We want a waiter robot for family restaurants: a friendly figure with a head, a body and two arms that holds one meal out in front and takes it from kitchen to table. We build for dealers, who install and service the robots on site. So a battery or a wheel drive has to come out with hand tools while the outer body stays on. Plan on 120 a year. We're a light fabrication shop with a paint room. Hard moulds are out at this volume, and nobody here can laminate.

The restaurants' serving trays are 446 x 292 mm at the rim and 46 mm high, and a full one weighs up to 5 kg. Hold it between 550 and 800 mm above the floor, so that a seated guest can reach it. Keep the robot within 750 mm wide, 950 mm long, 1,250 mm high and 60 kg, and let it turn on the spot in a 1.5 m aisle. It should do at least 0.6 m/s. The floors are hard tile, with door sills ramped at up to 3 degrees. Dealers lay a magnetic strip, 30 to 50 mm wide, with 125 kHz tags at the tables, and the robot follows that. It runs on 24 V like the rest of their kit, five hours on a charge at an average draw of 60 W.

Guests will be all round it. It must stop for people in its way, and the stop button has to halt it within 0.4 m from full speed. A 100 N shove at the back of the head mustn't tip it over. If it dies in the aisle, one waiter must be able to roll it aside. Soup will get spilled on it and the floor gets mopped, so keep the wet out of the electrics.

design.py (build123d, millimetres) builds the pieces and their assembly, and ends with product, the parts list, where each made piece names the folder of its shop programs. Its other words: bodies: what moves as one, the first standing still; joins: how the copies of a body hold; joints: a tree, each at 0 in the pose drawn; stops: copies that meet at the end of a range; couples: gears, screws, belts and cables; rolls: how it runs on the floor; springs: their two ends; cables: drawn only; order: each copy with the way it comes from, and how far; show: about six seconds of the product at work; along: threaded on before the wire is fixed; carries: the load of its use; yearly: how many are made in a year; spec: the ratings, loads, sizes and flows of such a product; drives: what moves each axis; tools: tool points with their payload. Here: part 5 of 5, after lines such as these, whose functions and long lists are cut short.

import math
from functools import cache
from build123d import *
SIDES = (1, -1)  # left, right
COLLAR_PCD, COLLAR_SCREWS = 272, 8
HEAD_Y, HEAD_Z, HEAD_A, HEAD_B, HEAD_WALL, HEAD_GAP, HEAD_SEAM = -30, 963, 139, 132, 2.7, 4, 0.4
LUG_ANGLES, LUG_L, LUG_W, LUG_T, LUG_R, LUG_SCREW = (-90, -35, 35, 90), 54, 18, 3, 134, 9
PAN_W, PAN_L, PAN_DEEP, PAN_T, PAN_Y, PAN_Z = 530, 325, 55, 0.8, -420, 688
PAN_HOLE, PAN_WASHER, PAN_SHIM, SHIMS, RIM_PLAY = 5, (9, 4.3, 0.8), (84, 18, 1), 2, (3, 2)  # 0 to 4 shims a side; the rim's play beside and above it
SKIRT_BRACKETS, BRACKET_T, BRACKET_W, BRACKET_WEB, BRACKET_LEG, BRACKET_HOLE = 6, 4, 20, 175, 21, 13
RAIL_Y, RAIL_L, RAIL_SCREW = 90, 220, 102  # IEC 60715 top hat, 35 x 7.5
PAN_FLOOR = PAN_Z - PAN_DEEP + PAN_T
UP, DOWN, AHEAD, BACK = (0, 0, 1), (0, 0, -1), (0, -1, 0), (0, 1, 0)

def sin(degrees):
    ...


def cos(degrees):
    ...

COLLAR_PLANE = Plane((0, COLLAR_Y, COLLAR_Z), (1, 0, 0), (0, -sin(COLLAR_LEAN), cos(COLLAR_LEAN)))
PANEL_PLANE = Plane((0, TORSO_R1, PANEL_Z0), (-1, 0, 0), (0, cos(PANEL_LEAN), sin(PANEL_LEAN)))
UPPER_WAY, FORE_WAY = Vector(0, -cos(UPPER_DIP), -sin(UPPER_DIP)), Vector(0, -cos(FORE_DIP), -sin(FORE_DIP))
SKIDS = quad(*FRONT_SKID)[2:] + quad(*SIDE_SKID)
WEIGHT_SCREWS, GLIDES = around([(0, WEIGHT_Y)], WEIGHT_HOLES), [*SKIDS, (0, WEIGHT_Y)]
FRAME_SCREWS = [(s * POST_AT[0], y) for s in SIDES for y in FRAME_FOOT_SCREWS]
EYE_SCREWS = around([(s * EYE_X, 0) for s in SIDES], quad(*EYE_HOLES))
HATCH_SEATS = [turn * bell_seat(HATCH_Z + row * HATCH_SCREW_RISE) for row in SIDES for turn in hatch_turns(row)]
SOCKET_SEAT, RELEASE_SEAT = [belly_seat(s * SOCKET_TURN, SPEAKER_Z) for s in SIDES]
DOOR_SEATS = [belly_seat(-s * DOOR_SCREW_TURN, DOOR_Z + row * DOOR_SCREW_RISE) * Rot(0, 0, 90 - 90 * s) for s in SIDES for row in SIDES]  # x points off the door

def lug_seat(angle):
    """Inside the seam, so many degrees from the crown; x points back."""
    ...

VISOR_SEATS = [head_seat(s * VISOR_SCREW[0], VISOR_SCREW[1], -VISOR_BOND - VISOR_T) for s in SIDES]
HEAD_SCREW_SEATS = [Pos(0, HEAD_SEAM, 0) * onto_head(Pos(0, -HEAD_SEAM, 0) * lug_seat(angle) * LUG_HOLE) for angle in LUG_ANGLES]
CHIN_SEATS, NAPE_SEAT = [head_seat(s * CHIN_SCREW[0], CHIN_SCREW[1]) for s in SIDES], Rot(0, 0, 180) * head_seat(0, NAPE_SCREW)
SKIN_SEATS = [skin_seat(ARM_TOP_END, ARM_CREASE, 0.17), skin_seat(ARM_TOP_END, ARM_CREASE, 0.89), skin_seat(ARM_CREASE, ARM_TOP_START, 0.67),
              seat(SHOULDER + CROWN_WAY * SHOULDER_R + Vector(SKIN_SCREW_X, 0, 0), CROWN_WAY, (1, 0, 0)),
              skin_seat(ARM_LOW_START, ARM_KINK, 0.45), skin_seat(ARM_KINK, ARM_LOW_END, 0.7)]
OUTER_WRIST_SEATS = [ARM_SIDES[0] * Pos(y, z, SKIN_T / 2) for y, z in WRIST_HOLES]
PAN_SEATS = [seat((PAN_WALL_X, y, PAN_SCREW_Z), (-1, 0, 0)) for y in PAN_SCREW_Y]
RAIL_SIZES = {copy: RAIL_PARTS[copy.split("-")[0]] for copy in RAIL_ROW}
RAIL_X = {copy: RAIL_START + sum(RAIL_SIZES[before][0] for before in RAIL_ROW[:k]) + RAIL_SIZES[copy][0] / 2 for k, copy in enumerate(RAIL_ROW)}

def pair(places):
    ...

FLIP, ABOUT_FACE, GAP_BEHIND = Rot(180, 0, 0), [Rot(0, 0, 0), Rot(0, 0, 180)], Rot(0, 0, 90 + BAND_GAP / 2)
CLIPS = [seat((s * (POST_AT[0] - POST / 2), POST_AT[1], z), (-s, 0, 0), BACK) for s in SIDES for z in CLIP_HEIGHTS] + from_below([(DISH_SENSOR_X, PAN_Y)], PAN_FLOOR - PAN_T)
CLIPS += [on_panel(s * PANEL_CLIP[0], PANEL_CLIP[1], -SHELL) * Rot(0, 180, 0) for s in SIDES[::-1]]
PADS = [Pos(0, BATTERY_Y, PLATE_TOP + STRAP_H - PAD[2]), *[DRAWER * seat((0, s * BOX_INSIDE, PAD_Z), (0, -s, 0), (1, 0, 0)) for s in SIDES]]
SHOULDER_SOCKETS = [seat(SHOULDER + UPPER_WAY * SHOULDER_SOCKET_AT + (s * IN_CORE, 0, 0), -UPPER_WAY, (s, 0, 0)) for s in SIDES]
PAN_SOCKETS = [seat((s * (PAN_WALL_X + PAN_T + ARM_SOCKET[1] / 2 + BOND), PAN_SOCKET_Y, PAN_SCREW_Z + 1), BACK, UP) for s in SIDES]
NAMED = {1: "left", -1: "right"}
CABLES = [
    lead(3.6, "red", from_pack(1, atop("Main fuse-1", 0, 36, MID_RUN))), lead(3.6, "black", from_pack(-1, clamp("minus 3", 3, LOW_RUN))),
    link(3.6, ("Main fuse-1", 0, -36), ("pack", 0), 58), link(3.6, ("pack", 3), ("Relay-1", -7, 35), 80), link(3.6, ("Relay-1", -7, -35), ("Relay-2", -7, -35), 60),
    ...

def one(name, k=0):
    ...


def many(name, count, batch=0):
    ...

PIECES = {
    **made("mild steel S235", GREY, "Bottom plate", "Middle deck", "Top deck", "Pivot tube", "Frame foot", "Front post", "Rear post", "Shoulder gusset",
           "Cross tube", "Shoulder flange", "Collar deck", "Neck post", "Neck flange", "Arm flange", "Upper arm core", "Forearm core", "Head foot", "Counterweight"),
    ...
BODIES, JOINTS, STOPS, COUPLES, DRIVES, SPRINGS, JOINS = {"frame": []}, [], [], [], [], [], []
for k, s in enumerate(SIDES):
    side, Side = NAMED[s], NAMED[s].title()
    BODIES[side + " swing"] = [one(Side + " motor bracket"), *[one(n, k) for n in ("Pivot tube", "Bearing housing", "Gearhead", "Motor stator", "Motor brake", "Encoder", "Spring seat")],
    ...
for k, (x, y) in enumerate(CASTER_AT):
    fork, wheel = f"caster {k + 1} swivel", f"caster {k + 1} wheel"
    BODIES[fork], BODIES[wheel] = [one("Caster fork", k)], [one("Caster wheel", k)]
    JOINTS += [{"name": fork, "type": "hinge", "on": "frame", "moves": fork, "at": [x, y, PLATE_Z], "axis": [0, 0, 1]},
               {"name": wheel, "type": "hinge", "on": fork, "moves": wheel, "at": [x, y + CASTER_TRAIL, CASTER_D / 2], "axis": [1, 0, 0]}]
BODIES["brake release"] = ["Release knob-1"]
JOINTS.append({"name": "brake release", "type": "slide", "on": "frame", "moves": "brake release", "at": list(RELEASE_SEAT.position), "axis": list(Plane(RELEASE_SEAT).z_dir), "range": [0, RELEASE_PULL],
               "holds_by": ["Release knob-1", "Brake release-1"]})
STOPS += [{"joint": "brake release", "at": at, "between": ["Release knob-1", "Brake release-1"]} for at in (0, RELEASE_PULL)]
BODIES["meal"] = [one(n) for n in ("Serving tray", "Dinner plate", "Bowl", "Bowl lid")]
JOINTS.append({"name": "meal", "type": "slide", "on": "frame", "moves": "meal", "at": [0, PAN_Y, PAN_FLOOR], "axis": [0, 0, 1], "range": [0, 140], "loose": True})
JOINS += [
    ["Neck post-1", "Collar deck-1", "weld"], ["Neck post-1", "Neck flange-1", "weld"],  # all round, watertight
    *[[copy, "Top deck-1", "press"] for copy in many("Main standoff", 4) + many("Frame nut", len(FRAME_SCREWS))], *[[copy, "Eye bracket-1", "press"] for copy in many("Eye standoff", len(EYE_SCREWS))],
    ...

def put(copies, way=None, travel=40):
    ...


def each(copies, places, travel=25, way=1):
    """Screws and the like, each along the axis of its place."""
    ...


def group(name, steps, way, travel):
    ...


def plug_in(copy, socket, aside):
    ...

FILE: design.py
def drive_module(k):
    s = SIDES[k]
    side, out, inward = NAMED[s], (s, 0, 0), (-s, 0, 0)
    bearing = lambda n: [one("Bearing outer ring", 2 * k + n), one("Bearing inner ring", 2 * k + n)]
    axle = [put(one("Axle", k)), put(bearing(0), out, 90), put(one("Bearing spacer", k), out, 80), put(bearing(1), out, 60), put(one("Gearhead key", k), UP, 10)]
    hub = [put(one("Bearing housing", k)), *group(side + " axle", axle, inward, 90)]
    gearmotor = [put([one(n, k) for n in ("Gearhead", "Gearhead output", "Gearhead carrier", "Gearhead input")]),
                 put([one(n, k) for n in ("Motor stator", "Motor rotor", "Motor brake", "Brake lever", "Encoder")], UP, 30), put(many("Motor screw", 4, k), UP, 120)]
    return [
        *group(side + " drive", [
            put(one(side.title() + " motor bracket")), put(one("Pivot tube", k), inward, 50), put(one("Pivot bush", 2 * k), inward, 20), put(one("Pivot bush", 2 * k + 1), out, 20),
            put(one("Pivot support", k), UP, 70), put(one("Pivot pin", k), out, 80), put(one("Pin washer", k), inward, 15), put(one("Pin screw", k), inward, 20),
            *group(side + " hub", hub, out, 90), *group(side + " gearmotor", gearmotor, inward, 60), put(many("Housing screw", 4, k), out, 60),
            put(one("Wheel spacer", k), out, 50), put(one("Wheel key", k), UP, 10), put([one("Wheel hub", k), one("Tyre", k)], out, 50), put(one("Axle washer", k), out, 20), put(one("Axle screw", k), out, 30),
            put(one("Spring seat", k), UP, 40), put(many("Seat screw", 2, k), UP, 40), put(one("Spring", k), UP, 40),
        ], DOWN, 280),  # it comes and goes from below, with the shells on
        put(many("Support screw", 4, k), DOWN, 70), put(one("Guide bolt", k), DOWN, 170),
    ]


def arm(k):
    s = SIDES[k]
    side, Side, out = NAMED[s], NAMED[s].title(), (s, 0, 0)
    return [
        *group(side + " sleeve", [put(one("Shoulder sleeve", k)), put(many("Dowel", 2, 2 * k), (-s, 0, 0), 15), put(many("Dowel", 2, 2 * k + 1), out, 15)], out, 60),
        put(one("Shoulder ring", k), out, 40), put(one(Side + " arm cover"), out, 40), put(many("Cover screw", 2, k), out, 30),
        *group(side + " arm core", [
            put(one("Arm flange", k)), put(one("Upper arm core", k), out, 20), put(one("Forearm core", k), FORE_WAY, 20), put(many("Rivet nut", 2, k), (-s, 0, 0), 15), put(one("Arm socket", k), -UPPER_WAY, 30)], out, 40),
        put(many("Shoulder screw", 4, k), out, 110), plug_in(one("Arm plug", k), SHOULDER_SOCKETS[k], (40 * s, 0, 0)),
        put(one(Side + " wrist"), FORE_WAY, 220), put(many("Wrist screw", 2, k), (-s, 0, 0), 30),
        *group(side + " arm skin", [put(one(Side + " arm skin")), put(one("Arm side", k), out, 20)], out, 90),
        *each(many("Skin screw", 6, k), pair(SKIN_SEATS)[6 * k:], 12), *each(many("Wrist screw", 2, 2 + k), pair(OUTER_WRIST_SEATS)[2 * k:]),
        *group(side + " hand", [put(one(Side + " hand")), put(many("Pan sleeve", 2, k), (-s, 0, 0), 20)], FORE_WAY, 140),
    ]


LEFT, RIGHT, PANEL_OUT = (1, 0, 0), (-1, 0, 0), PANEL_PLANE.z_dir
TAB_WAYS = [[turn * at for turn in ABOUT_FACE for at in HATCH_SEATS[3 * row:3 * row + 3]] for row in (0, 1)]
ORDER = [  # the screws of axles, pivots, gearheads, springs, casters, skids, shoulders and pan are set with threadlocker, which the joins leave out
    put("Bottom plate-1"), put("Small grommet-1", UP, 15),
    *[put([one(n, k) for n in ("Caster plate", "Caster fork", "Caster wheel")], DOWN) for k in range(4)], put(many("Caster screw", 16), DOWN, 70),
    put([*many("Skid leg", len(SKIDS)), "Counterweight-1"], DOWN, 70), put(many("Skid screw", len(SKIDS)), UP), put(many("Weight screw", 2), DOWN, 70), put(many("Glide", len(GLIDES)), DOWN, 20),
    *group("floor sensors", [put("Sensor hanger-1"), put(["Guide bar-1", "Tag reader-1"], DOWN), put(many("Sensor screw", 4), UP)], DOWN, 70), put(many("Hanger screw", 4), DOWN, 70),
    put(many("Drawer guide", 2), UP), put(many("Drawer lip", 2), UP), put(many("Drawer guide screw", 4), UP), put(many("Splash guard", 2), UP), put(many("Guard screw", 4), UP, 100),
    put(many("Lower pillar", 4), UP), put(many("Pillar screw", 4, 0), DOWN, 70),
    *group("middle deck", [
        put("Middle deck-1"), put(["Grommet-1", "Pack grommet-1"], UP, 15), put("Rail-1", UP), put(many("Rail screw", 2), UP),
        *[{"put": [copy], "path": [[RAIL_L / 2 + RAIL_SIZES[copy][0] / 2 + 2 - x, 0, 0], [0, 0, 110]]} for copy, x in RAIL_X.items()],
        put(many("Spring post", 2), DOWN), put(many("Post screw", 2), UP), put(many("Bump stop", 2), DOWN), put(many("Upper pillar", 4), UP), put(many("Pillar screw", 4, 2), DOWN),
        put(many("Skirt bracket", SKIRT_BRACKETS), UP), put(many("Bracket screw", SKIRT_BRACKETS), DOWN), put(many("Motor driver", 2), DOWN), put(many("Driver screw", 4), DOWN)], UP, 100),
    put(many("Pillar screw", 4, 1), UP, 110), *drive_module(0), *drive_module(1),
    *group("top deck", [
        put("Top deck-1"), put(many("Main standoff", 4) + many("Frame nut", len(FRAME_SCREWS)), DOWN, 20), put("Top grommet-1", UP, 15), put("Main board-1", UP), put(many("Main board screw", 4), UP),
        put(["5 V converter-1", "12 V converter-1", "Voice module-1"], UP), put(many("Module screw", 6), UP)], UP, 40),
    put(many("Pillar screw", 4, 3), UP),
    *group("skirt", [put("Skirt-1"), *each(many("Upper hatch tab", 6), TAB_WAYS[0], 30, -1), *each(many("Lower hatch tab", 6), TAB_WAYS[1], 30, -1)], UP, 320),

    *group("lower torso", [
        put("Lower torso-1"), *each(many("Door tab", 4), DOOR_SEATS, 30, -1), {"put": ["Sonar holder-1"], "path": [[0, 60, 0], [0, 0, 230]]}, {"put": ["Sonar-1", *many("Sonar mesh", 2)], "path": [[0, 60, 0], [0, 0, 230]]}, put(many("Sonar screw", 2), BACK, 20),
        {"put": ["Speaker holder-1"], "path": [[0, -60, 0], [0, 0, 130]]}, {"put": ["Speaker-1"], "path": [[0, -60, 0], [0, 0, 130]]}, put(many("Speaker screw", 4), AHEAD, 40),
        *each(["Charge socket-1", ["Brake release-1", "Release knob-1"]], [SOCKET_SEAT, RELEASE_SEAT], 50),
        *[{"put": [one("Socket nut", k)], "path": [[round(-50 * v, 2) for v in Plane(place).z_dir], [0, -60, 0], [0, 0, 230]]} for k, place in enumerate((SOCKET_SEAT, RELEASE_SEAT))],
        put("Band spacer-1", UP), put("Waist band-1", UP), put("Waist foam-1", UP)], UP, 120),
    put(many("Waist washer", SKIRT_BRACKETS), UP, 290), put(many("Waist screw", SKIRT_BRACKETS), UP, 290),
    *group("upper frame", [
        put("Cross tube-1"), put("Shoulder gusset-1", LEFT, 100), put("Shoulder gusset-2", RIGHT, 100), put("Shoulder flange-1", LEFT), put("Shoulder flange-2", RIGHT),
        put(many("Front post", 2), AHEAD), put(many("Rear post", 2), BACK), put(many("Frame foot", 2), DOWN),
        *group("collar deck", [put("Collar deck-1"), put("Neck post-1", UP, 70), put("Neck flange-1", UP, 20)], UP, 60),
        put("Neck bush-1", UP, 20), put(["Neck bush-2", "Tube grommet-1"], DOWN, 20), *each(many("Cable clip", 4), CLIPS), put("Panel socket-1", RIGHT, 20), put("Stop socket-1", LEFT, 20)], UP, 240),
    put(many("Frame screw", len(FRAME_SCREWS)), UP, 600),
    *group("upper torso", [
        put("Upper torso-1"), put(["Touch screen-1", "Screen glass-1"], PANEL_OUT), put(many("Screen screw", 4), -PANEL_OUT, 25),
        put(["Stop button-1", "Power switch-1", "Return sensor-1", "Microphone-1"], PANEL_OUT, 60), put([*many("Button nut", 2), "Sensor nut-1", "Cable clip-6", "Cable clip-7"], -PANEL_OUT, 50)], UP, 400),
    put(["Panel plug-1", "Stop plug-1"], BACK, 150),  # through the service door
    put("Neck gasket-1", UP, 80), put("Collar-1", UP, 80), put(many("Collar screw", COLLAR_SCREWS), COLLAR_PLANE.z_dir),
    *arm(0), *arm(1),
    *group("pan", [
        put("Pan-1"), put(["Left ranger holder-1", "Right ranger holder-1", "Cable clip-5"], DOWN, 60), put(["Left ranger-1", "Right ranger-1"], DOWN, 60), put(many("Ranger screw", 2), UP), put(many("Ranger nut", 2), DOWN, 60),
        put("Arm socket-3", LEFT), put("Arm socket-4", RIGHT), put("Dish sensor-1", BACK), put(many("Dish sensor screw", 2), AHEAD), put("Edging-1", AHEAD, 130)], AHEAD, 220),
    *[put(many("Pan shim", 2, k), DOWN, 60) for k in range(SHIMS)], *each(many("Pan washer", 4), pair(PAN_SEATS)), *each(many("Pan screw", 4), pair(PAN_SEATS), 30),
    *[plug_in(one("Arm plug", 2 + k), socket, (0, 0, -60)) for k, socket in enumerate(PAN_SOCKETS)],
    *group("face", [
        put("Head foot-1"), put("Eye bracket-1", UP), put(many("Eye bracket screw", 2), UP), put(many("Eye standoff", len(EYE_SCREWS)), BACK, 20),
        *group("eyes", [put("Eye board-1"), *[put([one("Eye", k), one("Eye dots", k)], AHEAD) for k in range(2)]], AHEAD, 40), put(many("Eye board screw", len(EYE_SCREWS)), AHEAD),
        *group("mask", [
            put("Face shell-1"), put("Visor-1", AHEAD), *each(many("Visor screw", 2), VISOR_SEATS), *each(many("Visor nut", 2), VISOR_SEATS, 15, -1),
            *each(many("Head lug", 4), [lug_seat(a) for a in LUG_ANGLES], 25, -1)], AHEAD, 150), *each(many("Head foot screw", 2), CHIN_SEATS)], UP, 100),
    put(many("Neck screw", 4), UP, 220), put("Back shell-1", COLLAR_PLANE.y_dir, 150), *each([*many("Head screw", 4), "Head foot screw-3"], [*HEAD_SCREW_SEATS, NAPE_SEAT]),
    *group("battery", [
        put("Battery box-1"), put(many("Strap stud", 2), DOWN, 15), put("Drawer handle-1", BACK), put(many("Handle screw", 2), AHEAD, 20), *each(["Battery pad-2", "Battery pad-3"], PADS[1:]), put("Battery-1", UP, 100),
        *group("battery strap", [put("Battery strap-1"), put("Battery pad-1", DOWN, 120)], UP, 150), put(many("Strap nut", 2), UP, 120)], BACK, 220),  # a drawer, through the rear hatch
    {"put": many("Battery screw", 2), "path": [[0, 0, 30], [0, 130, 0]]}, put("Battery plug-1", BACK, 80),
    put("Service door-1", BACK, 60), *each(many("Door screw", 4), DOOR_SEATS),
    put("Hatch-1", AHEAD, 120), put("Hatch-2", BACK, 120), *each(many("Hatch screw", 12), [turn * at for turn in ABOUT_FACE for at in HATCH_SEATS]),
    put("Serving tray-1", UP, 80), put(["Dinner plate-1", "Bowl-1"], UP, 80), put("Bowl lid-1", UP),
]

product = {
    "name": "Tray-carrying waiter robot",
    "yearly": 120,
    "pieces": PIECES,
    "bodies": BODIES,
    "joins": JOINS,
    "joints": JOINTS,
    "stops": STOPS,
    "couples": COUPLES,
    "springs": SPRINGS,
    "drives": DRIVES,
    "tools": [{"on": "Pan-1", "at": [0, PAN_Y, PAN_FLOOR], "payload_kg": 5}],
    "rolls": {"along": [0, -1, 0], "wheels": [["left wheel", "Tyre-1"], ["right wheel", "Tyre-2"], *[[f"caster {k + 1} wheel", one("Caster wheel", k)] for k in range(4)]]},
    "cables": CABLES,
    "order": ORDER,
    "carries": [{"on": ["Pan-1"], "newtons": 50}],
    "show": [{"light": True, "seconds": 0.5}, {"move": {"roll": 700}, "seconds": 2.5}, {"move": {"meal": 140}, "seconds": 1}, {"move": {"meal": 0}, "seconds": 0.8}, {"move": {"roll": 0}, "seconds": 2}],
    "spec": {"grams": 47000, "volts": 24, "watts": 60, "run_hours": 5, "size": [640, 840, 1095],
             "loads": [{"on": "Back shell-1", "newtons": 100, "way": list(AHEAD), "at": [0, HEAD_Y + HEAD_A * cos(60), HEAD_Z + HEAD_B * sin(60)]}]},  # a shove at the head
}
